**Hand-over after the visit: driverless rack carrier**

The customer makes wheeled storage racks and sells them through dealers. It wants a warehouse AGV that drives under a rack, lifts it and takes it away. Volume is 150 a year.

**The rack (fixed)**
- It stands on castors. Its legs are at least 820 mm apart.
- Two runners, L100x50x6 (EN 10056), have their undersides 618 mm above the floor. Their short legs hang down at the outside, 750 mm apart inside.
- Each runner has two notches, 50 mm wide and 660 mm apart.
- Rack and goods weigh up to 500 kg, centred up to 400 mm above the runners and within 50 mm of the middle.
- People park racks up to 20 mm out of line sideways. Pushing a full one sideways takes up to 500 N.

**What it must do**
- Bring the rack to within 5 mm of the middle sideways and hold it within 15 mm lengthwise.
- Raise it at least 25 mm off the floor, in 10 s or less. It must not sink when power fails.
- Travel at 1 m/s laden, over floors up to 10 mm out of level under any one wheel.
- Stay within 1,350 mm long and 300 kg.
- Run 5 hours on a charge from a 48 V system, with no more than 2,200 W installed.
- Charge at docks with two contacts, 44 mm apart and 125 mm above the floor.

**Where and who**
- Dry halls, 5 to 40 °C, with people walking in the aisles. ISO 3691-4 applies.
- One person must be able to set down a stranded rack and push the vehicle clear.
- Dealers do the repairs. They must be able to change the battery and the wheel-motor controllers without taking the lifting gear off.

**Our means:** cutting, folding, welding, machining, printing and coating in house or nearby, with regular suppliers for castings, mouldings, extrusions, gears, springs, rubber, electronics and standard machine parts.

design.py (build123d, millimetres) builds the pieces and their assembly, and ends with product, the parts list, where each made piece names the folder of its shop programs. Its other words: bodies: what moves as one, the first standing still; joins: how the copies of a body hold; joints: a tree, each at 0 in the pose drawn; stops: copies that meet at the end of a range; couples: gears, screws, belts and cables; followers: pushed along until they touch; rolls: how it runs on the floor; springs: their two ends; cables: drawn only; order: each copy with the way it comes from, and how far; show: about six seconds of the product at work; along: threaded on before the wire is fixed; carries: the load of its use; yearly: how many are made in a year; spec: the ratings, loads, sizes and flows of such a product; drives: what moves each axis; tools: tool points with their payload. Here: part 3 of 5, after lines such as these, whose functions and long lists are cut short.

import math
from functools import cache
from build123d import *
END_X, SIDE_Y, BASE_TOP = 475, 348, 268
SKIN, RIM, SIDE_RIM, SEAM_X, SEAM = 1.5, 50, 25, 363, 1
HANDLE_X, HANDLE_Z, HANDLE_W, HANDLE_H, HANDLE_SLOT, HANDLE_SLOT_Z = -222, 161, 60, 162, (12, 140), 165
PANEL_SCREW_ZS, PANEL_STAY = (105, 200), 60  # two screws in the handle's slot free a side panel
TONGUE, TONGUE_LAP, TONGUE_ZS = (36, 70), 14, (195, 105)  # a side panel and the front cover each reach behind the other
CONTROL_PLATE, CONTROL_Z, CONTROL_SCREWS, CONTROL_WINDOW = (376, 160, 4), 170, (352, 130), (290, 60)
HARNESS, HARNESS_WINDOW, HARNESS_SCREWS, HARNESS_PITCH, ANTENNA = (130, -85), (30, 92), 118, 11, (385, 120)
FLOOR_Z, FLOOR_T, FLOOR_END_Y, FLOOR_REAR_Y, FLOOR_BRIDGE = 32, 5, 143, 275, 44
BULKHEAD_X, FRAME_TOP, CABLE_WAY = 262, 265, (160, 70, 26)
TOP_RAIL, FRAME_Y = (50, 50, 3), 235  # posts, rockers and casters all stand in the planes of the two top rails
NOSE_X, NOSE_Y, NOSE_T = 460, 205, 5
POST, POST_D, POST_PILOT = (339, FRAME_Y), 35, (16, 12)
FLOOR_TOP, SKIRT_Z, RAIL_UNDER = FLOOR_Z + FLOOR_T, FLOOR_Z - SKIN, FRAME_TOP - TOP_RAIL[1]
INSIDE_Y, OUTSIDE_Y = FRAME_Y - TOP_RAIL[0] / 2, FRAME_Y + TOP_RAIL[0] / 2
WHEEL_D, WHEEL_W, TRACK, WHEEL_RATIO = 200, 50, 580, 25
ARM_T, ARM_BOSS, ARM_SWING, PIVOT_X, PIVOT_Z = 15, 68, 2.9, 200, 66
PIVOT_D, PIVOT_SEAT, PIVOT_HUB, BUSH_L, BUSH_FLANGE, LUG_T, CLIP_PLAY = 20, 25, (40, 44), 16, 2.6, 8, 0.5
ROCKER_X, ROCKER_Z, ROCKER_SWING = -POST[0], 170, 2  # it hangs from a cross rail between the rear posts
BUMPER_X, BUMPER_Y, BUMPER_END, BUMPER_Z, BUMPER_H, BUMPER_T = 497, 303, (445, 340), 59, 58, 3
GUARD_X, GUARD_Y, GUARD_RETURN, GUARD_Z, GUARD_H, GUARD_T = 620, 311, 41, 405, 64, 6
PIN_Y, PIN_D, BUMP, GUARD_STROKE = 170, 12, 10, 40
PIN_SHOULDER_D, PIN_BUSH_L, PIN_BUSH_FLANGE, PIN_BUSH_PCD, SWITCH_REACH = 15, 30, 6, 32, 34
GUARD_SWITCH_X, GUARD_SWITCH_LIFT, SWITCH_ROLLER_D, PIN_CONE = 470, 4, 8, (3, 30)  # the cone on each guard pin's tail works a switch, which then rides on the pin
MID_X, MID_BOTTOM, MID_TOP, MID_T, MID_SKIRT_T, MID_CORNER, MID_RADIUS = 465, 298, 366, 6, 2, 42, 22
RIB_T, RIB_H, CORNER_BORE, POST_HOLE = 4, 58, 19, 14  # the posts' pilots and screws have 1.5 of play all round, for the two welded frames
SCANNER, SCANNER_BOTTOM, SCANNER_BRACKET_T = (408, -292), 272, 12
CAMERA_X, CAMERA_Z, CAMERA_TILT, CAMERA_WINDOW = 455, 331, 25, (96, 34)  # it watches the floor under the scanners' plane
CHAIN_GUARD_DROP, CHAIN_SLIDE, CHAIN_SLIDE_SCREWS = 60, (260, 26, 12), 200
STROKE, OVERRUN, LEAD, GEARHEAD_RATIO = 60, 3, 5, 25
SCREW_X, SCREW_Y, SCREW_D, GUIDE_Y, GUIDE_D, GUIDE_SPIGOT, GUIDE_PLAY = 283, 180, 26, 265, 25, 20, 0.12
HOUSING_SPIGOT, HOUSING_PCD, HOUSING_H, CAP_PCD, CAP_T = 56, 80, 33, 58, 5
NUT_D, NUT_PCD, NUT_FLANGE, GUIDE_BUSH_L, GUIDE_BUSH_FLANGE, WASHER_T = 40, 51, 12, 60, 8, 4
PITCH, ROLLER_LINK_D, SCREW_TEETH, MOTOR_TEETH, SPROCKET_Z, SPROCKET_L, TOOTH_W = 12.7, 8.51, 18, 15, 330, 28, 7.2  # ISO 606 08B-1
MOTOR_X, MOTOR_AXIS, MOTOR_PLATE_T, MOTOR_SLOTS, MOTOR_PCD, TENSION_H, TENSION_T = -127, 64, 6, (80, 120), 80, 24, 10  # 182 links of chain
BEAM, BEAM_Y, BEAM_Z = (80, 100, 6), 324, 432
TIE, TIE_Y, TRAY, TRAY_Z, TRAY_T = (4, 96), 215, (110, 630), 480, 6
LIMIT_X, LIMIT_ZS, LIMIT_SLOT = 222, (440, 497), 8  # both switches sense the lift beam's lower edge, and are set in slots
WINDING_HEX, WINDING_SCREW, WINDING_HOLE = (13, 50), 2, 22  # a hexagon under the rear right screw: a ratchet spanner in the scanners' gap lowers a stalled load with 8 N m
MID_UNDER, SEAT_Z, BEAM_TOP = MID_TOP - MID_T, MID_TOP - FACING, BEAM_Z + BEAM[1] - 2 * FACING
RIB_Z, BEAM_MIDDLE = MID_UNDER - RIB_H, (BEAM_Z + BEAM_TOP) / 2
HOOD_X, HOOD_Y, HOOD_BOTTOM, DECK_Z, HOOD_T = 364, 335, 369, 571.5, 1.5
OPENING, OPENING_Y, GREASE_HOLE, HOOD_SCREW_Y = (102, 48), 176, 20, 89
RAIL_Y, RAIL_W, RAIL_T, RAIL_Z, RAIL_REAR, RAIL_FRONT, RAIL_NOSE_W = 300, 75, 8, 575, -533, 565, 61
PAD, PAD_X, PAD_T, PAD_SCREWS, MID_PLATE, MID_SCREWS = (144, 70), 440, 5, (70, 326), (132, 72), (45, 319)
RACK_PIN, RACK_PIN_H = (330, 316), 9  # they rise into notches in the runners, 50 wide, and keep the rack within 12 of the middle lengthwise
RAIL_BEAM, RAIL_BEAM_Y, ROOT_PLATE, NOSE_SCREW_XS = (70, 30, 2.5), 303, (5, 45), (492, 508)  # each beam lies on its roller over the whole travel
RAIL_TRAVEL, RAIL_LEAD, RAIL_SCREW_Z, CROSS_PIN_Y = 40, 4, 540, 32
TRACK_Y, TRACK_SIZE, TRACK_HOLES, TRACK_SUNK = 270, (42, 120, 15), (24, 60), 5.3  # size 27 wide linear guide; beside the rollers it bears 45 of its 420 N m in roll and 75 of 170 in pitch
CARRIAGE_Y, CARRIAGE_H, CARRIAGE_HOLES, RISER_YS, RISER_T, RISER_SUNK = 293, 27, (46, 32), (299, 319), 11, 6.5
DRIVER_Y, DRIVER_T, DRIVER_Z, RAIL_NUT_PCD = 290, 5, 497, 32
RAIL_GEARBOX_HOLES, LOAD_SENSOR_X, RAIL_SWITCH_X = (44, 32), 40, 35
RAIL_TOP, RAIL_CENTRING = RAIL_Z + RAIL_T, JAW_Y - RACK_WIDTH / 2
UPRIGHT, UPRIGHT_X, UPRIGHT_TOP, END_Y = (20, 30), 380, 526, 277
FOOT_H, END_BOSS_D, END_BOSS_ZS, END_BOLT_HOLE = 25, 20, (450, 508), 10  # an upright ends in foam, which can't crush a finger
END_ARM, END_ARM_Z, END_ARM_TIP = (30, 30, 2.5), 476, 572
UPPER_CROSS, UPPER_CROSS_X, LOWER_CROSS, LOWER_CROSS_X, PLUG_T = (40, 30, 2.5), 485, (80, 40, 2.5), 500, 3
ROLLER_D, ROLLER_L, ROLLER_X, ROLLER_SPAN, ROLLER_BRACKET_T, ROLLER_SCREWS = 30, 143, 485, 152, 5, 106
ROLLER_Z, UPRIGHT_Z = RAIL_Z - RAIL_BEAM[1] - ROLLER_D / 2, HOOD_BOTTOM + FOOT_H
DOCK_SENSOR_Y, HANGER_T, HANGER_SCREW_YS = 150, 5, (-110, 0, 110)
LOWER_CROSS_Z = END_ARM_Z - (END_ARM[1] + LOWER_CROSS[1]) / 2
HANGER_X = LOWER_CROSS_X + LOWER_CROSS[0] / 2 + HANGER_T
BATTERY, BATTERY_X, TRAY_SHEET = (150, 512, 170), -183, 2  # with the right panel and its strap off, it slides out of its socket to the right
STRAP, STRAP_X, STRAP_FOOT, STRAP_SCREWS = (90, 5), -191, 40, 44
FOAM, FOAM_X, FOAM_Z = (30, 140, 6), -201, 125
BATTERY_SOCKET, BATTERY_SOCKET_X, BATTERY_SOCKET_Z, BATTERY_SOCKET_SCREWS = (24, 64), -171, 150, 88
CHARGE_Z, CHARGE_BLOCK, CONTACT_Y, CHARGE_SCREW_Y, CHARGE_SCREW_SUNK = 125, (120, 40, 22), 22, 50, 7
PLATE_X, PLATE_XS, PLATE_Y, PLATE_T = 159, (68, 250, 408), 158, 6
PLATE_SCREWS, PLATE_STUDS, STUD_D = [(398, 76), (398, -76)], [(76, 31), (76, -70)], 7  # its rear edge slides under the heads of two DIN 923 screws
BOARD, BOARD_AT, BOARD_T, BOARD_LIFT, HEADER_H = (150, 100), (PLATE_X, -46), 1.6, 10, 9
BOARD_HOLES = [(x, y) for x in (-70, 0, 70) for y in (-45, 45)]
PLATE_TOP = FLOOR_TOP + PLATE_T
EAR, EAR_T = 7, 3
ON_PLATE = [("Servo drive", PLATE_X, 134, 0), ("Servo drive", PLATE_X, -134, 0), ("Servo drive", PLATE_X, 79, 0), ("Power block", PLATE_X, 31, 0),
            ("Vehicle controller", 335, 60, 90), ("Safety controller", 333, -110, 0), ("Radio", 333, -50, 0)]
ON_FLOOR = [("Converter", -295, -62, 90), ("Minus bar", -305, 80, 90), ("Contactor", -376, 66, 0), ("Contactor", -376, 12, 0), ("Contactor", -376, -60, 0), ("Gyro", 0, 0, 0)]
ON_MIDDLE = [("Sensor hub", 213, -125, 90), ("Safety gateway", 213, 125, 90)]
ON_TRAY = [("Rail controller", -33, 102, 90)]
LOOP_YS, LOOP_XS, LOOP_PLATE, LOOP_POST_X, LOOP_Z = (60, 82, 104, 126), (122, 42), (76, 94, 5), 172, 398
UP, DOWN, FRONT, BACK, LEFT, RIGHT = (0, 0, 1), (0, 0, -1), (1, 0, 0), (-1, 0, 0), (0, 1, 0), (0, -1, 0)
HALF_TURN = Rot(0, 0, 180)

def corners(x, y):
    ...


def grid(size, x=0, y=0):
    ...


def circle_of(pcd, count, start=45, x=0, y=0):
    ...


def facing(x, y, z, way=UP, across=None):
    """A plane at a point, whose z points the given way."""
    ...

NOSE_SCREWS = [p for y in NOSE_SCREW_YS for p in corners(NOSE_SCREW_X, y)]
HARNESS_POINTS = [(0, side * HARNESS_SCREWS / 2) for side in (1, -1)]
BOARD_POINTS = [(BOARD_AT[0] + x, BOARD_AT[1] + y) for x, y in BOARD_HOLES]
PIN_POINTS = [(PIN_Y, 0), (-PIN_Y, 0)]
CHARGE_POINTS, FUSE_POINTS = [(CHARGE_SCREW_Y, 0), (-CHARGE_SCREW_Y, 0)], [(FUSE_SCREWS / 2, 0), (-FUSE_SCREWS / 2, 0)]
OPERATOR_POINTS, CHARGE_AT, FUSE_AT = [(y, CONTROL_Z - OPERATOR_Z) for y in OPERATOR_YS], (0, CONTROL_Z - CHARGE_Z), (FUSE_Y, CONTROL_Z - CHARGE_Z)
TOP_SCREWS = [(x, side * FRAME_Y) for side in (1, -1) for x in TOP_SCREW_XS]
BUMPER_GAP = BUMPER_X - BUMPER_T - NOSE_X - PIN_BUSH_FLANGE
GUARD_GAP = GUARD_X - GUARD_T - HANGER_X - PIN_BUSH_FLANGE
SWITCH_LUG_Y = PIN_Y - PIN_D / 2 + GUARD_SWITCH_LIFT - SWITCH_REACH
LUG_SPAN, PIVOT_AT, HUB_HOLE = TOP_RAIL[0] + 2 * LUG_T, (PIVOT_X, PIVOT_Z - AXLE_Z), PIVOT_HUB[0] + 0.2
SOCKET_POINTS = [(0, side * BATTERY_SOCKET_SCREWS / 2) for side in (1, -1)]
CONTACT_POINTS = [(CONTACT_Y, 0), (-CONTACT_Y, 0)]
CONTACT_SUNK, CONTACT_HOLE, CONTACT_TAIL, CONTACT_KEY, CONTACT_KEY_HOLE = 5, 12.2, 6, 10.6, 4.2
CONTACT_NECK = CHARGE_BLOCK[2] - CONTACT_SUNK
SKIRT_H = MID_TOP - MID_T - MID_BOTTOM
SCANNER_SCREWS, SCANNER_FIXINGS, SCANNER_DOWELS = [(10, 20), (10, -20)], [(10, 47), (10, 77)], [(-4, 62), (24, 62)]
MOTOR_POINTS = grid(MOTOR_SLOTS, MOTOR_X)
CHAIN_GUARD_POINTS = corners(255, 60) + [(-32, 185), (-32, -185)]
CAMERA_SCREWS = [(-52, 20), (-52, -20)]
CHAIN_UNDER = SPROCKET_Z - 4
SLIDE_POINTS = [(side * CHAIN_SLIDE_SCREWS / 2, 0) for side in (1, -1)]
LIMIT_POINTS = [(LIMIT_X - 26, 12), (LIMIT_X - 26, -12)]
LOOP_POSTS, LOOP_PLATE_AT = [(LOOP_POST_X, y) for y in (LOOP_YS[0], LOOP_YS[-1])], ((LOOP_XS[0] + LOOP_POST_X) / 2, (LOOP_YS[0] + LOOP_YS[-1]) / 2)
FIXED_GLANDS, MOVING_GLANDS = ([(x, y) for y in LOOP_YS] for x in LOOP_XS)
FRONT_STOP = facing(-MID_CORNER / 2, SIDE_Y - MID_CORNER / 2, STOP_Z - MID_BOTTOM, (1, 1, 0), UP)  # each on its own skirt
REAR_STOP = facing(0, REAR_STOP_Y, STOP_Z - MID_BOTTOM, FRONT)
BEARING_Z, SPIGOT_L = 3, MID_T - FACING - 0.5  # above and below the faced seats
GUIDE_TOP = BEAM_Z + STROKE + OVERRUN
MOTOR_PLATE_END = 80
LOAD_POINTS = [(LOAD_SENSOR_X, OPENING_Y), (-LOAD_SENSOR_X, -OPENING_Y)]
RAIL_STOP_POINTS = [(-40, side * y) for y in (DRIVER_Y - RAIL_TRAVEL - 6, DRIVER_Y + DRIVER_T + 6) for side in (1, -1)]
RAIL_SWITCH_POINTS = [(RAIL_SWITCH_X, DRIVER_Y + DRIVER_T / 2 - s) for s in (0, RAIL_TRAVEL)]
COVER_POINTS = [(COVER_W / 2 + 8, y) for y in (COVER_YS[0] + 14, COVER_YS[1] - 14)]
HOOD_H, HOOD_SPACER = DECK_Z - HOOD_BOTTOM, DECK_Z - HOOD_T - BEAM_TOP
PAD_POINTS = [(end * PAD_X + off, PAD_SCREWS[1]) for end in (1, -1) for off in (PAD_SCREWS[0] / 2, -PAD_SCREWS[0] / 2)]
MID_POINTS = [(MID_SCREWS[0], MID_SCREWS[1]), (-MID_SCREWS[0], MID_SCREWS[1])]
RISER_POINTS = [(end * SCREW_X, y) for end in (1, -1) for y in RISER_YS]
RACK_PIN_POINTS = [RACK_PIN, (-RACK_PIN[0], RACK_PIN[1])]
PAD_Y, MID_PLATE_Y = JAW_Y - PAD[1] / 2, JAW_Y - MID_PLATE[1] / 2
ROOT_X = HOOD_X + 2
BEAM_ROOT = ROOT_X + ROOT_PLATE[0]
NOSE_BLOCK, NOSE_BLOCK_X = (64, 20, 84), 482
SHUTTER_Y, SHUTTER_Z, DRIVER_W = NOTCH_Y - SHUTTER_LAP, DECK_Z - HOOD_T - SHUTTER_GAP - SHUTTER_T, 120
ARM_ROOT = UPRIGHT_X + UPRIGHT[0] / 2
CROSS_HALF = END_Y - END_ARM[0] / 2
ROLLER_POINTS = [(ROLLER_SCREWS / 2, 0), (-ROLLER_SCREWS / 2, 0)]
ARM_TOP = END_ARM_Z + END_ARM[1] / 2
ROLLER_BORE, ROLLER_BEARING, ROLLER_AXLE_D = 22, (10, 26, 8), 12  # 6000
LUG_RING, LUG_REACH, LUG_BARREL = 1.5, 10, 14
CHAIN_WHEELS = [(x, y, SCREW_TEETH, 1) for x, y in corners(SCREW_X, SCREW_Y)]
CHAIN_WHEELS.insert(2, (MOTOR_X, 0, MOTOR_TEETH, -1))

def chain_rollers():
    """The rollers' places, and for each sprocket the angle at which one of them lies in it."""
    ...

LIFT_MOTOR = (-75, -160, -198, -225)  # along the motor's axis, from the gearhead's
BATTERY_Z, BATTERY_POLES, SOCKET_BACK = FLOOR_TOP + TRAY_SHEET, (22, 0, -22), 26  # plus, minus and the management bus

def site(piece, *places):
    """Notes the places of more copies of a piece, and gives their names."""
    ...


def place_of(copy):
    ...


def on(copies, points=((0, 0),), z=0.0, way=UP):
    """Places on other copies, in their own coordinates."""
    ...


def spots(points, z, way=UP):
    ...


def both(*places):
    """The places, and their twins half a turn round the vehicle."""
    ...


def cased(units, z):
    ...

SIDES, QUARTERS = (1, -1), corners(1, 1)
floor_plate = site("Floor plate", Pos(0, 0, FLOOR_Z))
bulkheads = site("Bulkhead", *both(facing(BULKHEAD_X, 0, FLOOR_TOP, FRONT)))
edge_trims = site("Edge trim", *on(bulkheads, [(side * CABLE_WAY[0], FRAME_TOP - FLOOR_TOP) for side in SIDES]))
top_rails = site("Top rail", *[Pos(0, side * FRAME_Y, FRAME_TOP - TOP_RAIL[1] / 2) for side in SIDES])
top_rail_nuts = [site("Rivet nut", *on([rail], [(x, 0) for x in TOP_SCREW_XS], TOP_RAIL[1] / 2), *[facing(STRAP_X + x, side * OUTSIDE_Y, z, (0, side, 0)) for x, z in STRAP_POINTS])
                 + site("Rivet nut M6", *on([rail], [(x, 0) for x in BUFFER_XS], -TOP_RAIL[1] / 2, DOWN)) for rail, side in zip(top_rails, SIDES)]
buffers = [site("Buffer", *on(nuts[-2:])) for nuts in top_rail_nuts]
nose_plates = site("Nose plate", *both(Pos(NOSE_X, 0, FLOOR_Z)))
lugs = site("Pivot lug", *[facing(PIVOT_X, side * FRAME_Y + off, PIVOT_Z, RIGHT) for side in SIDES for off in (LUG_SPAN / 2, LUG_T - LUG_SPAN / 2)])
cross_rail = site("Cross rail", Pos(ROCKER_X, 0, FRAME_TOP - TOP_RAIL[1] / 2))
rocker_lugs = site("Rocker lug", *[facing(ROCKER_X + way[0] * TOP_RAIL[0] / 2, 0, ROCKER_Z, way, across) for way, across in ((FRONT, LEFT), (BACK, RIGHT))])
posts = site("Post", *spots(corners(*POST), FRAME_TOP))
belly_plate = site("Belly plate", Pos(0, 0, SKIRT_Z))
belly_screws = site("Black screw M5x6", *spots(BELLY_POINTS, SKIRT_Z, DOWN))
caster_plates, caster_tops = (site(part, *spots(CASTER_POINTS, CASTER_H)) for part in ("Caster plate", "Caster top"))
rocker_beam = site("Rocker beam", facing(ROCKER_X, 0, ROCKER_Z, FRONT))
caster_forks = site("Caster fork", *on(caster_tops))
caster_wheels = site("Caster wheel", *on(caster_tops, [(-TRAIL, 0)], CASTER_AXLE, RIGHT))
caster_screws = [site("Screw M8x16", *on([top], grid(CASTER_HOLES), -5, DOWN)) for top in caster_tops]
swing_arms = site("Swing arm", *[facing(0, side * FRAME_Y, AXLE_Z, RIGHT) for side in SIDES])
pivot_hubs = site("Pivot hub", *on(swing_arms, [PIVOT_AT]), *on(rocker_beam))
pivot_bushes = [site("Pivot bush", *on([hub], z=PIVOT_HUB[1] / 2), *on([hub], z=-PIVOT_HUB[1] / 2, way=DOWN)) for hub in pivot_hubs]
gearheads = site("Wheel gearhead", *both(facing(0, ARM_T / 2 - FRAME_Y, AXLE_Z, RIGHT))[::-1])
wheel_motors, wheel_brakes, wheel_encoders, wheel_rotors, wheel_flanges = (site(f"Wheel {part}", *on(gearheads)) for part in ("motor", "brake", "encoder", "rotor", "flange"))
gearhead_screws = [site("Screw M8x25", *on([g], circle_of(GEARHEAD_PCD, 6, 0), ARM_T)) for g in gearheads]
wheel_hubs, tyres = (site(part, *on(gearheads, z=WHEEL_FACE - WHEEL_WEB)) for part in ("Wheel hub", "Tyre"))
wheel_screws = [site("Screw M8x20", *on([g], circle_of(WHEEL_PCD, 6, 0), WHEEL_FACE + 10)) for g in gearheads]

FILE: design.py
pivot_pins = site("Pivot pin", *[facing(PIVOT_X, side * (FRAME_Y + LUG_SPAN / 2), PIVOT_Z, (0, side, 0)) for side in SIDES], facing(ROCKER_X - LUG_SPAN / 2, 0, ROCKER_Z, BACK, DOWN))
circlips = site("Pivot clip", *on(pivot_pins, z=-LUG_SPAN - CLIP_PLAY - 1.4))

# Bumpers: front, rear, guard bar
lower_cross = site("Lower cross", Pos(LOWER_CROSS_X, 0, LOWER_CROSS_Z))
cross_plugs = site("Cross plug", *[facing(LOWER_CROSS_X, side * (CROSS_HALF - PLUG_T), LOWER_CROSS_Z, (0, side, 0)) for side in SIDES])
hanger = site("Guard hanger", facing(HANGER_X - HANGER_T, 0, GUARD_Z, FRONT))
hanger_nuts = site("Rivet nut", *on(hanger, [(y, LOWER_CROSS_Z - GUARD_Z) for y in HANGER_SCREW_YS]))
hanger_screws = site("Black screw M5x16", *on(hanger_nuts, z=HANGER_T))
switch_lugs = site("Switch lug", *[facing(GUARD_SWITCH_X, y, GUARD_Z, RIGHT) for y in (SWITCH_LUG_Y - NOSE_T, -SWITCH_LUG_Y)])
guard_switches = site("Guard switch", *[facing(GUARD_SWITCH_X, side * SWITCH_LUG_Y, GUARD_Z, (0, side, 0)) for side in SIDES])
guard_plungers, guard_switch_nuts = site("Roller plunger", *on(guard_switches)), site("Thin nut M12", *on(guard_switches))
switches = site("Bumper switch", *both(facing(NOSE_X, 0, BUMPER_Z, FRONT)))
plungers, switch_nuts = site("Plunger", *on(switches)), site("Thin nut M12", *on(switches))
pin_bushes = [site("Pin bush", *on([s], PIN_POINTS)) for s in switches] + [site("Pin bush", *on(hanger, PIN_POINTS, HANGER_T))]
pin_bush_screws = [site("Screw M4x10", *on(pair, circle_of(PIN_BUSH_PCD, 4), PIN_BUSH_FLANGE)) for pair in pin_bushes]
pins = [site(f"{kind} pin", *on(pair, z=PIN_BUSH_FLANGE)) for kind, pair in zip(("Bumper", "Bumper", "Guard"), pin_bushes)]
pin_springs = [site(f"{kind} spring", *on(pair)) for kind, pair in zip(("Bumper", "Bumper", "Guard"), pins)]
pin_clips = [site("Pin clip", *[p * Rot(0, 0, 90) for p in on(pair, z=-PIN_BUSH_L - 1.2)]) for pair in pins]
pin_screws = [site("Flanged screw", *on(pair, z=z)) for pair, z in zip(pins, (BUMPER_GAP + BUMPER_T, BUMPER_GAP + BUMPER_T, GUARD_GAP + GUARD_T))]
bumper_faces = site("Bumper face", *both(Pos(BUMPER_X, 0, BUMPER_Z)))
bumper_ribs, bumper_rubbers = site("Bumper rib", *on(bumper_faces, z=BUMPER_H / 2 - BUMPER_T)), site("Bumper rubber", *on(bumper_faces))
guard_bar = site("Guard bar", Pos(GUARD_X, 0, GUARD_Z))
guard_buffers = site("Guard buffer", *on(pins[2], z=GUARD_STROKE))

# Electrics in the base
battery_tray = site("Battery tray", Pos(BATTERY_X, 0, FLOOR_TOP))
battery = site("Battery", Pos(BATTERY_X, 0, BATTERY_Z))
straps = site("Battery strap", *[facing(STRAP_X, y, 0, RIGHT) for y in (OUTSIDE_Y + STRAP[1], -OUTSIDE_Y)])
foam_pads = site("Foam pad", *[facing(FOAM_X, side * OUTSIDE_Y, FOAM_Z, (0, -side, 0)) for side in SIDES])
strap_screws = [site("Screw M5x16", *on(nuts[4:6], z=STRAP[1])) for nuts in top_rail_nuts]
panel_stays = [site("Long spacer", *[facing(HANDLE_X, side * (OUTSIDE_Y + STRAP[1]), z, (0, side, 0)) for z in PANEL_SCREW_ZS]) for side in SIDES]
battery_socket = site("Battery socket", facing(BATTERY_SOCKET_X, OUTSIDE_Y + STRAP[1], BATTERY_SOCKET_Z, LEFT))
socket_screws = site("Screw M5x8", *on(battery_socket, SOCKET_POINTS, EAR_T))
electrical_plate = site("Electrical plate", Pos(PLATE_X, 0, FLOOR_TOP))
plate_studs, plate_screws = site("Shoulder screw", *spots(PLATE_STUDS, FLOOR_TOP)), site("Screw M5x12", *spots(PLATE_SCREWS, PLATE_TOP))
plate_units, plate_unit_screws = cased(ON_PLATE, PLATE_TOP)
floor_units, floor_unit_screws = cased(ON_FLOOR, FLOOR_TOP)
board_posts = site("Board spacer", *spots(BOARD_POINTS, PLATE_TOP))
board = site("Interface board", Pos(*BOARD_AT, PLATE_TOP + BOARD_LIFT))
board_screws = site("Screw M3x6", *on(board, BOARD_HOLES, BOARD_T))

# Controls, fuses and charging contacts at the rear
control_plate = site("Control plate", facing(-NOSE_X, 0, CONTROL_Z, BACK))
charging_block = site("Charging block", *on(control_plate, [CHARGE_AT], CONTROL_PLATE[2]))
contacts = site("Charging contact", *on(charging_block, CONTACT_POINTS, CHARGE_BLOCK[2] - CONTACT_SUNK))
contact_dowels = site("Dowel 4x16", *on(contacts, [(0, CONTACT_KEY)], 3, DOWN))
contact_clips = site("Pin clip", *[p * Rot(0, 0, 90) for p in on(contacts, z=-CONTACT_NECK - 1.35)])
contact_lugs = site("Cable lug", *on(contacts, z=-CONTACT_NECK - CONTACT_TAIL, way=DOWN))
contact_washers = site("Spring washer M6", *on(contact_lugs, z=LUG_RING))
contact_screws = site("Screw M6x12", *on(contact_washers, z=1.6))
charge_screws = site("Screw M5x20", *on(charging_block, CHARGE_POINTS, CHARGE_BLOCK[2] - CHARGE_SCREW_SUNK))
main_fuse = site("Main fuse", *on(control_plate, [FUSE_AT], CONTROL_PLATE[2]))
fuse_screws = site("Screw M4x8", *on(main_fuse, FUSE_POINTS, EAR_T))
operators = [site(name, *on(control_plate, [at], CONTROL_PLATE[2]))[0] for name, at in zip(("Isolator knob", "Service socket", "Control fuse", "Reset button", "Release key"), OPERATOR_POINTS)]
control_blocks = [site(name, *on([head], z=-CONTROL_PLATE[2]))[0] for name, head in zip(("Isolator", "Socket terminals", "Fuse holder nut", "Reset contacts", "Release contacts"), operators)]
control_screws = site("Screw M5x10", *on(control_plate, grid(CONTROL_SCREWS), CONTROL_PLATE[2]))

# Covers
top_cover = site("Top cover", Pos(0, 0, FRAME_TOP))
top_screws = site("Cover screw M5x12", *spots(TOP_SCREWS, FRAME_TOP + SKIN))
module_socket, module_plug = (site(f"Module {part}", *on(top_cover, [HARNESS], SKIN)) for part in ("socket", "plug"))
harness_nuts, harness_screws = site("Rivet nut", *on(module_socket, HARNESS_POINTS)), site("Screw M5x12", *on(module_socket, HARNESS_POINTS, EAR_T))
antenna, antenna_nut = site("Antenna", *on(top_cover, [ANTENNA], SKIN)), site("Thin nut M12", *on(top_cover, [ANTENNA], 0, DOWN))
side_panels = site("Left panel", Pos(0, SIDE_Y, 0)) + site("Right panel", HALF_TURN * Pos(0, SIDE_Y, 0))
handle_turns = [Pos(HANDLE_X, side * (SIDE_Y - 2 * SKIN), 0) * Rot(0, 0, 180 * (side > 0)) for side in SIDES]
handle_plates = site("Handle plate", *[turn * facing(0, 0, HANDLE_Z, RIGHT).location for turn in handle_turns])
handle_cups = site("Handle cup", *[turn * Pos(0, 0, HANDLE_SLOT_Z) * Rot(-90, 0, 0) for turn in handle_turns])
panel_screws = [site("Black screw M6x12", *on(stays, z=PANEL_STAY + SKIN)) for stays in panel_stays]
panel_tongues, cover_tongues = (site("Tongue", *[facing(SEAM_X + way * (TONGUE[0] / 2 - TONGUE_LAP), side * (SIDE_Y - SKIN), z, (0, -side, 0)) for side in SIDES]) for way, z in zip((-1, 1), TONGUE_ZS))
front_cover, rear_cover = site("Front cover", Pos(END_X, 0, 0)), site("Rear cover", HALF_TURN * Pos(END_X, 0, 0))
cover_screws = site("Cover screw M5x8", *spots(NOSE_SCREWS, BASE_TOP))

# Middle frame
middle_plate = site("Middle plate", Pos(0, 0, MID_UNDER))
corner_bosses = site("Corner boss", *spots(corners(*POST), RIB_Z))
long_ribs = site("Long rib", *both(facing(0, POST[1], RIB_Z + RIB_H / 2, RIGHT)))
cross_ribs = site("Cross rib", *both(facing(POST[0], 0, RIB_Z + RIB_H / 2, FRONT)))
SLIDE_Z = CHAIN_UNDER - CHAIN_SLIDE[2] / 2
chain_slides = site("Chain slide", *both(Pos(0, RIB_T / 2 - POST[1], SLIDE_Z)), Pos(POST[0] - RIB_T / 2, 0, SLIDE_Z) * Rot(0, 0, 90))
slide_screws = site("Screw M5x20", *on(chain_slides, [(x, -RIB_T) for x, _ in SLIDE_POINTS], way=RIGHT))
side_skirts = site("Side skirt", *both(facing(0, MID_SKIRT_T - SIDE_Y, MID_BOTTOM + SKIRT_H / 2, RIGHT)))
end_skirts = site("End skirt", Pos(MID_X, 0, MID_BOTTOM)) + site("Rear skirt", HALF_TURN * Pos(MID_X, 0, MID_BOTTOM))
inner_guards = site("Inner guard", *both(Pos(0, 0, MID_TOP)))
tension_block = site("Tension block", facing(MOTOR_X + MOTOR_PLATE_END + 8, 0, MID_TOP, FRONT))
post_washers = site("Clamp washer", *spots(corners(*POST), MID_TOP))
post_screws = site("Screw M10x80", *on(post_washers, z=WASHER_T))  # long eye bolts in their place lift the whole vehicle
stop_buttons = site("Stop button", *[place_of(skirt) * stop.location for skirt, stop in zip(end_skirts, (FRONT_STOP, REAR_STOP))])
stop_blocks = site("Stop contacts", *on(stop_buttons, z=-MID_SKIRT_T))
cameras = site("Camera", *both(Pos(CAMERA_X, 0, MID_UNDER)))
camera_screws = site("Screw M5x8", *on(cameras, CAMERA_SCREWS, -EAR_T, DOWN))
scanners = site("Scanner", *both(Pos(*SCANNER, MID_UNDER - SCANNER_BRACKET_T)))
scanner_brackets = site("Scanner bracket", *on(scanners))
scanner_screws = [site("Screw M5x12", *on([s], SCANNER_SCREWS, SCANNER_BRACKET_T - 6)) for s in scanners]
scanner_dowels = [site("Dowel 4x16", *on([s], SCANNER_DOWELS, 1)) for s in scanners]
scanner_fixings = site("Screw M5x18", *on(scanners, SCANNER_FIXINGS, 0, DOWN))
light_bars = site("Light bar", *both(Pos(MID_X - MID_SKIRT_T - 6, 0, MID_BOTTOM + 3)))
guard_spacers = site("Long spacer", *spots(CHAIN_GUARD_POINTS, MID_UNDER, DOWN))
chain_guard = site("Chain guard", Pos(0, 0, MID_UNDER - CHAIN_GUARD_DROP - SKIN))
chain_guard_screws = site("Black screw M6x12", *on(chain_guard, CHAIN_GUARD_POINTS, 0, DOWN))
middle_units, middle_unit_screws = cased(ON_MIDDLE, MID_TOP)
loop_posts = site("Hex spacer", *spots(LOOP_POSTS, MID_TOP))
loop_plate = site("Loop plate", Pos(*LOOP_PLATE_AT, MID_TOP + HOOD_SPACER))
loop_screws = site("Screw M6x12", *on(loop_posts, z=HOOD_SPACER + LOOP_PLATE[2]))
fixed_glands = site("Cable gland", *spots(FIXED_GLANDS, MID_TOP + HOOD_SPACER + LOOP_PLATE[2]))

# Lift, fixed side
sprocket_turns = chain_rollers()[1]
screw_places = [Pos(x, y, SPROCKET_Z) * Rot(0, 0, turn) for (x, y, *_), turn in zip(CHAIN_WHEELS, sprocket_turns)]
motor_place = screw_places.pop(2)
housings = site("Bearing housing", *spots(corners(SCREW_X, SCREW_Y), SEAT_Z))
housing_screws = site("Screw M6x16", *on(housings, circle_of(HOUSING_PCD, 4), 10))
outer_rings, inner_rings = (site(f"Screw bearing {ring}", *on(housings, z=BEARING_Z)) for ring in ("outer", "inner"))
caps = site("Bearing cap", *on(housings, z=HOUSING_H))
cap_screws = site("Screw M4x12", *on(caps, circle_of(CAP_PCD, 4, 0), CAP_T))
lift_screws, keys, sprockets = (site(part, *screw_places) for part in ("Lift screw", "Key", "Screw sprocket"))
locknuts = site("Locknut", *on(housings, z=BEARING_Z - 6))
motor_sprocket = site("Motor sprocket", motor_place)
sprocket_washers = site("Wide washer M8", *on(sprockets + motor_sprocket, way=DOWN))
sprocket_screws = [site("Winding hex" if k == WINDING_SCREW else "Screw M8x16", place)[0] for k, place in enumerate(on(sprocket_washers, z=2))]  # lowering tightens the hexagon
chain = site("Chain", Pos(0, 0, SPROCKET_Z + TOOTH_W / 2))
motor_plate = site("Motor plate", Pos(MOTOR_X, 0, MID_TOP))
lift_gearhead = site("Lift gearhead", *on(motor_plate, z=MOTOR_PLATE_T))
lift_shaft = site("Lift shaft", place_of(lift_gearhead[0]) * Rot(0, 0, sprocket_turns[2]))
MOTOR_Z = MID_TOP + MOTOR_PLATE_T + MOTOR_AXIS
lift_motor, lift_brake, lift_encoder, lift_rotor = (site(f"Lift {part}", facing(MOTOR_X, 0, MOTOR_Z, BACK, DOWN)) for part in ("motor", "brake", "encoder", "rotor"))
lift_motor_screws = site("Screw M6x16", *on(motor_plate, circle_of(MOTOR_PCD, 4), 0, DOWN))
slot_washers = site("Washer M6", *spots(MOTOR_POINTS, MID_TOP + MOTOR_PLATE_T))
slot_screws = site("Screw M6x16", *on(slot_washers, z=1.6))
tension_screw = site("Screw M6x30", *on(tension_block, [(0, TENSION_H)], TENSION_T))
limit_bracket = site("Limit bracket", Pos(LIMIT_X, 0, MID_TOP))
limit_screws = site("Screw M5x10", *spots(LIMIT_POINTS, MID_TOP + NOSE_T))
lift_switches = site("Proximity switch", *[facing(SCREW_X - BEAM[0] / 2 - 2, 0, z, FRONT) for z in LIMIT_ZS])
lift_switch_nuts = site("Thin nut M12", *[facing(x, 0, z, way) for x, way in ((LIMIT_X - NOSE_T, BACK), (LIMIT_X, FRONT)) for z in LIMIT_ZS])
guide_posts, stop_rings = (site(part, *spots(corners(SCREW_X, GUIDE_Y), SEAT_Z)) for part in ("Guide post", "Stop ring"))
stop_washers = site("Clamp washer", *spots(corners(SCREW_X, GUIDE_Y), GUIDE_TOP))
foot_washers = site("Clamp washer", *spots(corners(SCREW_X, GUIDE_Y), MID_UNDER, DOWN))
stop_screws, foot_screws = (site("Screw M10x25", *on(washers, z=WASHER_T)) for washers in (stop_washers, foot_washers))

# Lift, moving side
BEAM_FACE, DOCK_LANE_Y, GUARD_LANE_Z, TRAY_LANE_X = SCREW_X + BEAM[0] / 2, 125, 453, -44  # where the cables from the end frames are clipped, over 30 from the lift screws
lift_beams = site("Lift beam", *both(Pos(SCREW_X, 0, BEAM_MIDDLE)))
lift_ties = site("Lift tie", *both(facing(0, TIE_Y, BEAM_MIDDLE, RIGHT)))
drive_tray = site("Drive tray", Pos(0, 0, TRAY_Z))
lift_nuts = site("Lift nut", *spots(corners(SCREW_X, SCREW_Y), BEAM_Z - NUT_FLANGE))
guide_bushes = site("Guide bush", *spots(corners(SCREW_X, GUIDE_Y), BEAM_Z - GUIDE_BUSH_FLANGE))
nut_screws = site("Screw M6x18", *on(lift_nuts, circle_of(NUT_PCD, 4), 0, DOWN))
bush_screws = site("Screw M5x14", *on(guide_bushes, circle_of(NUT_PCD, 4), 0, DOWN))
tracks = site("Track", *spots(corners(SCREW_X, TRACK_Y), BEAM_TOP))
track_screws = site("Screw M4x16", *on(tracks, grid(TRACK_HOLES), TRACK_SIZE[2] - TRACK_SUNK))
rail_gearmotor = site("Rail gearmotor", *on(drive_tray, z=TRAY_T))
hollow_shaft = site("Hollow shaft", Pos(0, 0, RAIL_SCREW_Z))
gearmotor_screws = site("Screw M5x14", *on(drive_tray, grid(RAIL_GEARBOX_HOLES), 0, DOWN))
lead_screws = site("Left lead screw", facing(0, 0, RAIL_SCREW_Z, LEFT)) + site("Right lead screw", facing(0, 0, RAIL_SCREW_Z, RIGHT))
cross_pins = site("Dowel 4x24", *spots([(0, CROSS_PIN_Y), (0, -CROSS_PIN_Y)], RAIL_SCREW_Z - 12))
rail_controller, rail_controller_screws = cased(ON_TRAY, TRAY_Z + TRAY_T)
load_sensors = site("Optical sensor", *spots(LOAD_POINTS, TRAY_Z + 44))
rail_switches = site("Proximity switch", *spots(RAIL_SWITCH_POINTS, DRIVER_Z - 2.5))
tray_nuts = site("Thin nut M12", *spots(LOAD_POINTS + RAIL_SWITCH_POINTS, TRAY_Z + TRAY_T), *spots(LOAD_POINTS + RAIL_SWITCH_POINTS, TRAY_Z, DOWN))
screw_covers = site("Screw cover", *both(Pos(0, 0, TRAY_Z + TRAY_T)))
screw_cover_screws = site("Screw M4x8", *on(screw_covers, COVER_POINTS, SKIN))
moving_glands = site("Cable gland", *spots(MOVING_GLANDS, TRAY_Z + TRAY_T))
beam_clips = [site("Cable clip", *[turn * facing(BEAM_FACE, y, z, FRONT, UP).location for y in (208, over + 25)], turn * facing(SCREW_X, over, BEAM_TOP, UP, LEFT).location)
              for turn, z, over in ((Pos(), END_ARM_Z, DOCK_LANE_Y), (Pos(), GUARD_LANE_Z, LOOP_YS[0]), (HALF_TURN, END_ARM_Z, DOCK_LANE_Y))]
tray_clips = site("Cable clip", *spots([(TRAY_LANE_X, -85), (TRAY_LANE_X, -10)], TRAY_Z + TRAY_T))
rail_stops = site("Hex spacer", *on(drive_tray, RAIL_STOP_POINTS, TRAY_T))
hood_spacers = site("Hex spacer", *spots(corners(SCREW_X, HOOD_SCREW_Y), BEAM_TOP))
hood = site("Hood", Pos(0, 0, DECK_Z))
hood_sides = site("Hood side", *both(facing(0, HOOD_T - HOOD_Y, DECK_Z - HOOD_T, RIGHT)))
hood_screws = site("Cover screw M6x12", *spots(corners(SCREW_X, HOOD_SCREW_Y), DECK_Z))

def rail_unit(name, side):
    """All that rides with one rail."""
    turn, own = Rot(0, 0, 180 * (side < 0)), lambda points: [(x, side * y) for x, y in points]
    beam_z, u = RAIL_Z - RAIL_BEAM[1] / 2, {}
    u["carriages"] = site("Carriage", *[turn * Pos(end * SCREW_X, CARRIAGE_Y, BEAM_TOP) for end in SIDES])
    u["risers"] = site("Riser", *on(u["carriages"], z=CARRIAGE_H))
    u["riser screws"] = site("Screw M6x10", *on(u["risers"], grid(CARRIAGE_HOLES), RISER_T - RISER_SUNK))
    u["bracket"] = site("Nut bracket", turn * Pos(0, DRIVER_Y, RAIL_SCREW_Z))
    u["shutter"] = site("Deck shutter", turn * Pos(0, DRIVER_Y, SHUTTER_Z))
    u["nut"] = site(f"{name} lead nut", *on(u["bracket"], [(0, -8)], 0, LEFT))
    u["nut screws"] = site("Screw M5x14", *on(u["nut"], circle_of(RAIL_NUT_PCD, 4), 0, DOWN))
    u["rail"] = site(f"{name} rail", Pos(0, side * RAIL_Y, RAIL_Z))
    u["rail screws"] = site("Sunk screw M8x20", *spots(own(RISER_POINTS), RAIL_TOP))
    u["beams"] = [site(name, Pos(end * BEAM_ROOT, side * RAIL_BEAM_Y, beam_z) * Rot(0, 0, 180 * (end < 0)) * Rot(180 * (end != side), 0, 0))[0] for name, end in (("Front beam", 1), ("Rear beam", -1))]
    u["rivet nuts"] = site("Rivet nut", *spots(own(PAD_POINTS), RAIL_Z))
    u["roots"] = site("Root plate", *[facing(x, side * RAIL_BEAM_Y, RAIL_Z - ROOT_PLATE[1] / 2, FRONT) for x in (ROOT_X, -BEAM_ROOT)])
    u["plug"] = site("Beam plug", facing(RAIL_REAR + PLUG_T, side * RAIL_BEAM_Y, beam_z, BACK))
    u["nose"] = site("Nose block", Pos(NOSE_BLOCK_X, side * (RAIL_BEAM_Y + 0.5), beam_z) * Rot(180 * (side > 0), 0, 0))
    u["nose screws"] = site("Button screw M5x16", *[facing(x, side * (RAIL_BEAM_Y + RAIL_BEAM[0] / 2), beam_z, (0, side, 0)) for x in NOSE_SCREW_XS])
    u["pads"] = site("End pad", *[turn * Pos(end * PAD_X, PAD_Y, RAIL_TOP) for end in SIDES])
    u["pad screws"] = site("Sunk screw M5x25", *spots(own(PAD_POINTS), RAIL_TOP + PAD_T))
    u["mid plate"] = site("Mid plate", turn * Pos(0, MID_PLATE_Y, RAIL_TOP))
    u["mid screws"] = site("Sunk screw M5x20", *spots(own(MID_POINTS), RAIL_TOP + PAD_T))
    u["pins"] = site("Rack pin", *spots(own(RACK_PIN_POINTS), RAIL_TOP))
    u["pin screws"] = site("Sunk screw M6x16", *on(u["pins"], z=RACK_PIN_H))
    return u


def roller_unit(place):
    u = {"bracket": site("Roller bracket", place)}
    u["roller"], u["axle"] = (site(part, *on(u["bracket"], z=ROLLER_Z - ARM_TOP, way=FRONT)) for part in ("Roller", "Roller axle"))
    seats = on(u["axle"], z=ROLLER_L / 2 - ROLLER_BEARING[2]) + on(u["axle"], z=-ROLLER_L / 2)
    u["outer"], u["inner"] = site("Roller bearing outer", *seats), site("Roller bearing inner", *seats)
    u["spacers"] = site("Roller spacer", *on(u["axle"], z=ROLLER_L / 2), *on(u["axle"], z=-ROLLER_L / 2, way=DOWN))
    u["axle screw"] = site("Screw M6x12", *on(u["axle"], z=ROLLER_SPAN / 2 + ROLLER_BRACKET_T))
    u["rivet nuts"] = site("Rivet nut", *on(u["bracket"], ROLLER_POINTS))
    u["screws"] = site("Screw M5x16", *on(u["rivet nuts"], z=ROLLER_BRACKET_T))
    return u


def end_unit(end):
    turn, u = Rot(0, 0, 180 * (end < 0)), {}
    u["uprights"] = site("Upright", *[turn * Pos(UPRIGHT_X, side * END_Y, UPRIGHT_Z) for side in SIDES])
    u["feet"] = site("Foam foot", *on(u["uprights"]))
    u["arms"] = site("End arm", *[turn * Pos(ARM_ROOT, side * END_Y, END_ARM_Z) for side in SIDES])
    u["upper"] = site("Upper cross", turn * Pos(UPPER_CROSS_X, 0, END_ARM_Z))
    u["arm plugs"] = site("Arm plug", *on(u["arms"], [(END_ARM_TIP - ARM_ROOT, 0)], way=FRONT))
    u["sensor"] = site("Optical sensor", *on(u["upper"], [(UPPER_CROSS[0] / 2 + 8, DOCK_SENSOR_Y)], way=FRONT))
    u["sensor nut"] = site("Thin nut M12", *on(u["sensor"], z=-8), *on(u["sensor"], z=-8 - UPPER_CROSS[0], way=DOWN))
    u["rollers"] = [roller_unit(turn * Pos(ROLLER_X, side * END_Y, ARM_TOP)) for side in SIDES]
    u["bosses"] = site("End boss", *[turn * facing(BEAM_FACE, side * END_Y, z, FRONT).location for side in SIDES for z in END_BOSS_ZS])
    u["washers"] = site("Washer M8", *on(u["bosses"], z=ARM_ROOT - BEAM_FACE))
    u["screws"] = site("Screw M8x35", *on(u["washers"], z=1.6))
    return u


rails, ends = [rail_unit("Left", 1), rail_unit("Right", -1)], [end_unit(1), end_unit(-1)]
rollers = [r for end in ends for r in end["rollers"]]

# ---------------------------------------------------------------- order of assembly


def put(names, way=UP, travel=700):
    return [{"put": names, "from": list(way), "travel": travel}]


def way_of(copy, sense=1):
    return [sense * round(v, 6) for v in Plane(place_of(copy)).z_dir]


def fit(names, travel=45, sense=1):
    """Each copy comes in along its own axis; those that lie the same way share a step."""
    ways = {tuple(way_of(n, sense)): None for n in names}
    return [step for way in ways for step in put([n for n in names if tuple(way_of(n, sense)) == way], way, travel)]


def group(name, steps, way=UP, travel=700):
    return [{"group": name, "steps": steps}, *put([f"@{name}"], way, travel)]


def each(*lists):
    return [step for steps in lists for step in steps]


def bumper_guide_steps(k):
    return fit(pin_bushes[k]) + fit(pin_bush_screws[k])


def switch_steps(switch, plunger, nut, back, up, *onward):
    return [{"put": [switch, plunger], "path": [[v * back for v in way_of(switch, -1)], [0, 0, up], *onward]}] + fit([nut], 30)


def bumper_steps(k, name, shell_steps, buffer_steps=()):
    steps = shell_steps + fit(pins[k], 120, -1) + fit(pin_screws[k]) + list(buffer_steps) + fit(pin_springs[k], 170, -1)
    return group(name, steps, way_of(pins[k][0]), 170) + put(pin_clips[k], DOWN, 80)


def caster_steps(k):
    return put([part[k] for part in (caster_tops, caster_forks, caster_wheels)], DOWN, 200) + fit(caster_screws[k], 200)


def drive_steps(k, side):
    out, inward = (0, side, 0), (0, -side, 0)
    unit = [part[k] for part in (gearheads, wheel_motors, wheel_brakes, wheel_encoders, wheel_rotors, wheel_flanges)]
    steps = (put([swing_arms[k]]) + fit([pivot_hubs[k]]) + put([caster_plates[k]], DOWN, 40) + fit(pivot_bushes[k]) + caster_steps(k)
             + put(unit, inward, 100) + fit(gearhead_screws[k]) + put([wheel_hubs[k], tyres[k]], out, 100) + fit(wheel_screws[k]))
    return group(f"drive unit {k + 1}", steps, DOWN, 250) + fit([pivot_pins[k]], 120) + put([circlips[k]], BACK, 30)


def rear_rocker_steps():
    """The beam slides in from the side, over the contactors, and then takes its casters."""
    steps = put(rocker_beam) + fit(pivot_hubs[2:]) + put(caster_plates[2:], DOWN, 40) + fit(pivot_bushes[2])
    return group("rear rocker", steps, RIGHT, 600) + fit(pivot_pins[2:], 200) + put(circlips[2:], UP, 120) + caster_steps(2) + caster_steps(3)


def strap_steps(k, side):
    out = (0, side, 0)
    steps = put([straps[k]]) + fit([foam_pads[k]]) + fit(panel_stays[k]) + (fit(battery_socket, 60) + fit(socket_screws) if k == 0 else [])
    return [{"group": f"strap {k + 1}", "steps": steps}, {"put": [f"@strap {k + 1}"], "path": [[0, 0, FLOOR_T + 2], [v * 100 for v in out]]}] + fit(strap_screws[k])


def panel_steps(k, side):
    """Its front edge is hooked into the front cover, and the rear swings home."""
    inward, name = (0, -side, 0), f"side panel {k + 1}"
    steps = put([side_panels[k]]) + put([handle_plates[k], panel_tongues[k]], inward, 80) + put([handle_cups[k]], inward, 80)
    swing = {"at": [SEAM_X, side * (SIDE_Y - SKIN), 0], "axis": [0, 0, -side], "angle": 6}
    return [{"group": name, "steps": steps}, {"put": [f"@{name}"], "turn": swing, "path": [[-24, side * 2.5, 0], [0, side * 150, 0]]}] + fit(panel_screws[k])


def roller_steps(k, u):
    rings = [[u["outer"][i], u["inner"][i]] for i in (0, 1)]
    barrel = put(u["roller"]) + put(rings[1], way_of(u["axle"][0], -1), 30) + fit(u["axle"], 170) + put(rings[0], way_of(u["axle"][0]), 30) + fit(u["spacers"], 20)
    return put(u["bracket"]) + fit(u["screws"]) + group(f"roller {k}", barrel, UP, 60) + fit(u["axle screw"], 20)


def end_steps(k, u):
    out = way_of(u["sensor"][0])
    frame = put(u["upper"]) + put(u["arms"]) + put(u["uprights"], way_of(u["sensor"][0], -1), 100)
    if k == 0:
        frame += put(lower_cross, DOWN) + put(switch_lugs, DOWN, 40) + fit(cross_plugs)
    frame += put(u["feet"], DOWN, 40) + fit(u["arm plugs"]) + fit(u["sensor"], 80) + fit(u["sensor nut"]) + each(*[fit(r["rivet nuts"], 20) for r in u["rollers"]])
    if k == 0:
        frame += each(*[switch_steps(*parts, 45, -100) for parts in zip(guard_switches, guard_plungers, guard_switch_nuts)])
        frame += fit(hanger_nuts) + fit(hanger) + fit(hanger_screws) + bumper_guide_steps(2) + bumper_steps(2, "guard", put(guard_bar), fit(guard_buffers, 170, -1))
    return group(f"end frame {k + 1}", frame, out, 200) + fit(u["washers"]) + fit(u["screws"]) + each(*[roller_steps(2 * k + i + 1, r) for i, r in enumerate(u["rollers"])])


def slide_steps(k, u):
    out = way_of(lead_screws[k])
    bracket = put(u["bracket"]) + put(u["shutter"], way_of(lead_screws[k], -1), 60)
    screw = put([lead_screws[k], *u["nut"]]) + group(f"nut bracket {k + 1}", bracket, out, 80) + fit(u["nut screws"])
    return group(f"rail screw {k + 1}", screw, out, 400) + put(u["carriages"], out, 140) + put(u["risers"]) + fit(u["riser screws"])


def rail_steps(k, u):
    beams = [group(f"rail beam {2 * k + i + 1}", put([beam]) + put([root], way, 40) + put(u["rivet nuts"][2 * i:2 * i + 2]), DOWN, 100) for i, (beam, root, way) in enumerate(zip(u["beams"], u["roots"], (BACK, FRONT)))]
    steps = put(u["rail"]) + each(*beams) + put(u["pads"]) + fit(u["pad screws"]) + put(u["nose"], FRONT, 100) + fit(u["nose screws"] + u["plug"]) + put(u["pins"]) + fit(u["pin screws"])
    return group(f"rail {k + 1}", steps, UP, 150) + fit(u["rail screws"]) + put(u["mid plate"]) + fit(u["mid screws"])


chassis_steps = (put(floor_plate) + put(bulkheads) + put(battery_tray) + put(lugs[1:3]) + put(top_rails) + put(lugs[:1], LEFT, 60) + put(lugs[3:], RIGHT, 60)
                 + group("cross rail", put(cross_rail) + fit(rocker_lugs)) + put(nose_plates[:1], FRONT, 100) + put(nose_plates[1:], BACK, 100) + put(posts)
                 + fit(each(*top_rail_nuts)) + fit(each(*buffers)) + put(edge_trims) + bumper_guide_steps(0) + bumper_guide_steps(1)
                 + each(*[switch_steps(*parts, 45, 60, [end * 100, 0, 0]) for end, *parts in zip(SIDES, switches, plungers, switch_nuts)]))
contact_steps = put(charging_block) + put(contact_dowels, BACK, 40) + fit(contacts) + put(contact_clips, UP, 30) + fit(contact_lugs) + fit(contact_washers) + fit(contact_screws)
plate_steps = put(electrical_plate) + put(board_posts) + put(board) + fit(board_screws) + put(plate_units) + fit(plate_unit_screws, 150)
control_steps = (put(control_plate) + group("charging block", contact_steps, BACK, 80) + fit(charge_screws) + fit(main_fuse, 60) + fit(fuse_screws)
                 + fit(operators) + fit(control_blocks, 30, -1))
electric_steps = ([{"put": floor_units[:-1], "path": [[0, 0, 24], [160, 0, 0], [0, 0, 300]]}] + put(floor_units[-1:]) + fit(floor_unit_screws, 300) + rear_rocker_steps() + fit(plate_studs)
                  + [{"group": "electrical plate", "steps": plate_steps}, {"put": ["@electrical plate"], "path": [[15, 0, 0], [0, 0, 50], [420, 0, 0]]}] + fit(plate_screws)
                  + put(belly_plate, DOWN, 40) + fit(belly_screws) + group("controls", control_steps, BACK, 80) + fit(control_screws)
                  + strap_steps(0, 1) + put(battery, RIGHT, 650) + strap_steps(1, -1))
cover_steps = (group("top cover", put(top_cover) + put(harness_nuts) + put(module_socket) + fit(harness_screws) + put(antenna) + fit(antenna_nut)) + fit(top_screws)
               + group("front cover", put(front_cover) + fit(cover_tongues), FRONT, 200) + put(rear_cover, BACK, 200) + fit(cover_screws))
lift_frame_steps = (put(drive_tray) + put(lift_ties[:1], LEFT, 150) + put(lift_ties[1:], RIGHT, 150) + put(lift_beams) + fit(ends[0]["bosses"] + ends[1]["bosses"], 60)
                    + fit(each(*beam_clips, tray_clips)) + put(lift_screws + lift_nuts, DOWN, 300) + fit(nut_screws)
                    + each(*[group(f"guide {k + 1}", put([guide_posts[k]]) + put([guide_bushes[k]]) + put([stop_washers[k]]) + fit([stop_screws[k]]), DOWN, 200) for k in range(4)]) + fit(bush_screws)
                    + put(tracks) + fit(track_screws) + put(rail_gearmotor + hollow_shaft) + fit(gearmotor_screws) + put(rail_controller) + fit(rail_controller_screws)
                    + put(load_sensors + rail_switches) + fit(tray_nuts, 150) + put(rail_stops[:2]) + each(*[slide_steps(k, u) for k, u in enumerate(rails)])
                    + [{"put": [stop], "path": [[0, 0, 10], [0, side * 60, 0]]} for stop, side in zip(rail_stops[2:], SIDES)] + put(cross_pins) + put(hood_spacers)
                    + fit(moving_glands) + put(screw_covers) + fit(screw_cover_screws, 100))
lift_motor_steps = put(motor_plate) + put(lift_gearhead + lift_shaft + lift_motor + lift_brake + lift_encoder + lift_rotor, UP, 120) + fit(lift_motor_screws)
module_steps = (put(middle_plate) + put(corner_bosses, DOWN) + put(long_ribs + cross_ribs, DOWN) + put(side_skirts + end_skirts, DOWN) + put(inner_guards) + put(tension_block)
                + put(chain_slides, DOWN) + fit(slide_screws, 25) + fit(stop_buttons) + [{"put": [b], "path": [[v * 15 for v in way_of(b, -1)], [0, 0, -100]]} for b in stop_blocks]
                + put(housings) + fit(housing_screws) + put(outer_rings + inner_rings) + put(caps) + fit(cap_screws) + put(stop_rings)
                + group("lift motor", lift_motor_steps) + put(slot_washers) + fit(slot_screws + tension_screw)
                + put(limit_bracket) + fit(limit_screws) + fit(lift_switches, 70, -1) + fit(lift_switch_nuts) + put(middle_units) + fit(middle_unit_screws)
                + put(loop_posts) + put(loop_plate) + fit(loop_screws) + fit(fixed_glands)
                + group("lift frame", lift_frame_steps) + each(*[end_steps(k, u) for k, u in enumerate(ends)])
                + put(locknuts, DOWN) + fit(foot_washers) + fit(foot_screws) + each(*[put([key], [round(v, 4) for v in Plane(place_of(key)).x_dir], 15) for key in keys])
                + put(sprockets + motor_sprocket, DOWN) + fit(sprocket_washers) + fit(sprocket_screws) + [{"put": chain, "in_place": "threaded"}]
                + each(*[group(f"scanner {k + 1}", put([scanner_brackets[k]]) + put(scanner_dowels[k]) + put([scanners[k]], DOWN) + fit(scanner_screws[k]), DOWN) for k in (0, 1)])
                + fit(scanner_fixings) + put(cameras, DOWN) + fit(camera_screws) + put(light_bars, DOWN) + fit(guard_spacers, 100) + put(chain_guard, DOWN, 100) + fit(chain_guard_screws))
ORDER = (chassis_steps + drive_steps(0, 1) + drive_steps(1, -1) + electric_steps + cover_steps
         + each(*[bumper_steps(k, f"bumper {k + 1}", put([bumper_faces[k]]) + put([bumper_ribs[k]]) + put([bumper_rubbers[k]], way_of(switches[k]), 60)) for k in (0, 1)])
         + group("module", module_steps) + put(post_washers) + fit(post_screws, 250) + put(module_plug) + panel_steps(0, 1) + panel_steps(1, -1)
         + group("hood", put(hood) + put(hood_sides, DOWN, 250)) + fit(hood_screws) + each(*[rail_steps(k, u) for k, u in enumerate(rails)]))

# ---------------------------------------------------------------- what moves, and what holds


def point(copy, x=0.0, y=0.0, z=0.0):
    return [round(v, 3) for v in (place_of(copy) * Pos(x, y, z)).position]


def joint(name, kind, parent, members, at, axis, **more):
    """A joint, and the body of the same name that it moves."""
    BODIES[name] = members
    JOINTS.append({"name": name, "type": kind, "on": parent, "moves": name, "at": list(at), "axis": list(axis), **more})


def joined(how, firsts, seconds):
    """Pairs in turn, or each of the first with the one second."""
    return [[a, b, how] for a, b in zip(firsts, seconds * len(firsts) if len(seconds) == 1 else seconds)]


BODIES, JOINTS, STOPS, SPRINGS, COUPLES, FOLLOWERS = {"frame": floor_plate}, [], [], [], [], []

for k, side in enumerate(("left", "right")):
    arm, wheel = f"{side} arm", f"{side} wheel"
    riders = [p[k] for p in (swing_arms, pivot_hubs, caster_plates, caster_tops, gearheads, wheel_motors, wheel_brakes, wheel_encoders)] + pivot_bushes[k] + gearhead_screws[k] + caster_screws[k]
    joint(arm, "hinge", "frame", riders, point(pivot_hubs[k]), LEFT, range=[-ARM_SWING, ARM_SWING])
    joint(wheel, "hinge", arm, [wheel_flanges[k], wheel_hubs[k], tyres[k], *wheel_screws[k]], point(tyres[k]), LEFT)
    joint(f"{side} rotor", "hinge", arm, [wheel_rotors[k]], point(gearheads[k]), LEFT)
    COUPLES.append({"follows": f"{side} rotor", "drive": wheel, "ratio": WHEEL_RATIO, "between": [wheel_rotors[k], wheel_flanges[k]], "unit": True})
    STOPS += [{"joint": arm, "at": at, "between": [swing_arms[k], buffer]} for at, buffer in zip((ARM_SWING, -ARM_SWING), buffers[k])]

joint("rear rocker", "hinge", "frame", each(rocker_beam, pivot_hubs[2:], pivot_bushes[2], caster_plates[2:], caster_tops[2:], *caster_screws[2:]), point(rocker_beam[0]), FRONT, range=[-ROCKER_SWING, ROCKER_SWING])
STOPS += [{"joint": "rear rocker", "at": side * ROCKER_SWING, "between": [rocker_beam[0], rail]} for side, rail in zip(SIDES, top_rails)]

for k, (carrier, fork, wheel) in enumerate(zip(("left arm", "right arm", "rear rocker", "rear rocker"), caster_forks, caster_wheels), 1):
    joint(f"swivel {k}", "hinge", carrier, [fork], point(fork, z=-23), UP)
    joint(f"caster {k}", "hinge", f"swivel {k}", [wheel], point(wheel), LEFT)

end_frames = each(*[u[part] for u in ends for part in u if part != "rollers"], *[r[part] for r in rollers for part in r if part not in ("roller", "outer")],
                  lower_cross, cross_plugs, hanger, hanger_nuts, hanger_screws, switch_lugs, guard_switches, guard_switch_nuts, pin_bushes[2], pin_bush_screws[2])
joint("lift", "slide", "frame", each(lift_beams, lift_ties, drive_tray, lift_nuts, guide_bushes, nut_screws, bush_screws, tracks, track_screws, rail_gearmotor, gearmotor_screws, rail_controller, rail_controller_screws,
                                     load_sensors, rail_switches, tray_nuts, screw_covers, screw_cover_screws, moving_glands, *beam_clips, tray_clips,
                                     rail_stops, hood_spacers, hood, hood_sides, hood_screws, end_frames), (0, 0, BEAM_Z), UP, range=[0, STROKE + OVERRUN])

for k, name in enumerate(("front bumper", "rear bumper")):
    inward, shell = way_of(switches[k], -1), [p[k] for p in (bumper_faces, bumper_ribs, bumper_rubbers)]
    joint(name, "slide", "frame", shell + pins[k] + pin_screws[k] + pin_clips[k], point(switches[k]), inward, range=[0, BUMP])
    joint(f"{name} switch", "slide", "frame", [plungers[k]], point(switches[k]), inward, range=[0, BUMP])
    FOLLOWERS.append({"joint": f"{name} switch", "between": [plungers[k], shell[0]], "toward": -1})
    STOPS += [{"joint": name, "at": 0, "between": [pin_clips[k][0], pin_bushes[k][0]]}, {"joint": name, "at": BUMP, "between": [pins[k][0], pin_bushes[k][0]]}]
    SPRINGS += [{"copy": s, "from": ["frame", point(s)], "to": [name, point(s, z=BUMPER_GAP)]} for s in pin_springs[k]]

joint("guard", "slide", "lift", guard_bar + pins[2] + pin_screws[2] + pin_clips[2] + guard_buffers, point(hanger[0]), BACK, range=[0, GUARD_STROKE])
STOPS += [{"joint": "guard", "at": at, "between": [stop[0], pin_bushes[2][0]]} for at, stop in ((0, pin_clips[2]), (GUARD_STROKE, guard_buffers))]
SPRINGS += [{"copy": s, "from": ["lift", point(s)], "to": ["guard", point(s, z=GUARD_GAP)]} for s in pin_springs[2]]
for k, (plunger, pin) in enumerate(zip(guard_plungers, pins[2]), 1):
    joint(f"guard switch {k}", "slide", "lift", [plunger], point(plunger), way_of(plunger, -1), range=[0, GUARD_SWITCH_LIFT])
    FOLLOWERS.append({"joint": f"guard switch {k}", "between": [plunger, pin], "toward": -1})

for k in range(4):
    joint(f"lift screw {k + 1}", "hinge", "frame", [p[k] for p in (lift_screws, inner_rings, locknuts, keys, sprockets, sprocket_washers, sprocket_screws)], point(inner_rings[k]), UP)
    COUPLES.append({"follows": f"lift screw {k + 1}", "drive": "lift", "ratio": -360 / LEAD, "between": [lift_screws[k], lift_nuts[k]], "unit": True})
joint("lift shaft", "hinge", "frame", lift_shaft + motor_sprocket + sprocket_washers[4:] + sprocket_screws[4:], point(lift_shaft[0]), UP)
joint("lift rotor", "hinge", "frame", lift_rotor, point(lift_rotor[0], z=LIFT_MOTOR[0]), FRONT)
COUPLES += [{"follows": f"lift screw {k + 1}", "drive": "lift screw 2", "between": [sprockets[k], sprockets[1]], "belt": chain[0]} for k in (0, 2, 3)]
COUPLES += [{"follows": "lift shaft", "drive": "lift screw 2", "between": [motor_sprocket[0], sprockets[1]], "belt": chain[0], "crossed": True},
            {"follows": "lift rotor", "drive": "lift shaft", "ratio": GEARHEAD_RATIO, "between": [lift_rotor[0], lift_shaft[0]], "unit": True}]

for name, u, inward in zip(("left rail", "right rail"), rails, (RIGHT, LEFT)):
    joint(name, "slide", "lift", each(*u.values()), point(u["nut"][0]), inward, range=[0, RAIL_TRAVEL])
joint("rail screw", "hinge", "lift", hollow_shaft + lead_screws + cross_pins, point(hollow_shaft[0]), LEFT)
COUPLES += [{"follows": "rail screw", "drive": "left rail", "ratio": 360 / RAIL_LEAD, "between": [lead_screws[0], rails[0]["nut"][0]], "unit": True},
            {"follows": "right rail", "drive": "rail screw", "ratio": RAIL_LEAD / 360, "between": [rails[1]["nut"][0], lead_screws[1]], "unit": True}]

for k, u in enumerate(rollers):
    joint(f"roller {k + 1}", "hinge", "lift", u["roller"] + u["outer"], point(u["roller"][0]), FRONT)
    end, side = divmod(k, 2)
    rail = (end + side) % 2
    COUPLES.append({"follows": f"roller {k + 1}", "drive": ("left rail", "right rail")[rail], "between": [u["roller"][0], rails[rail]["beams"][end]], "friction": True})
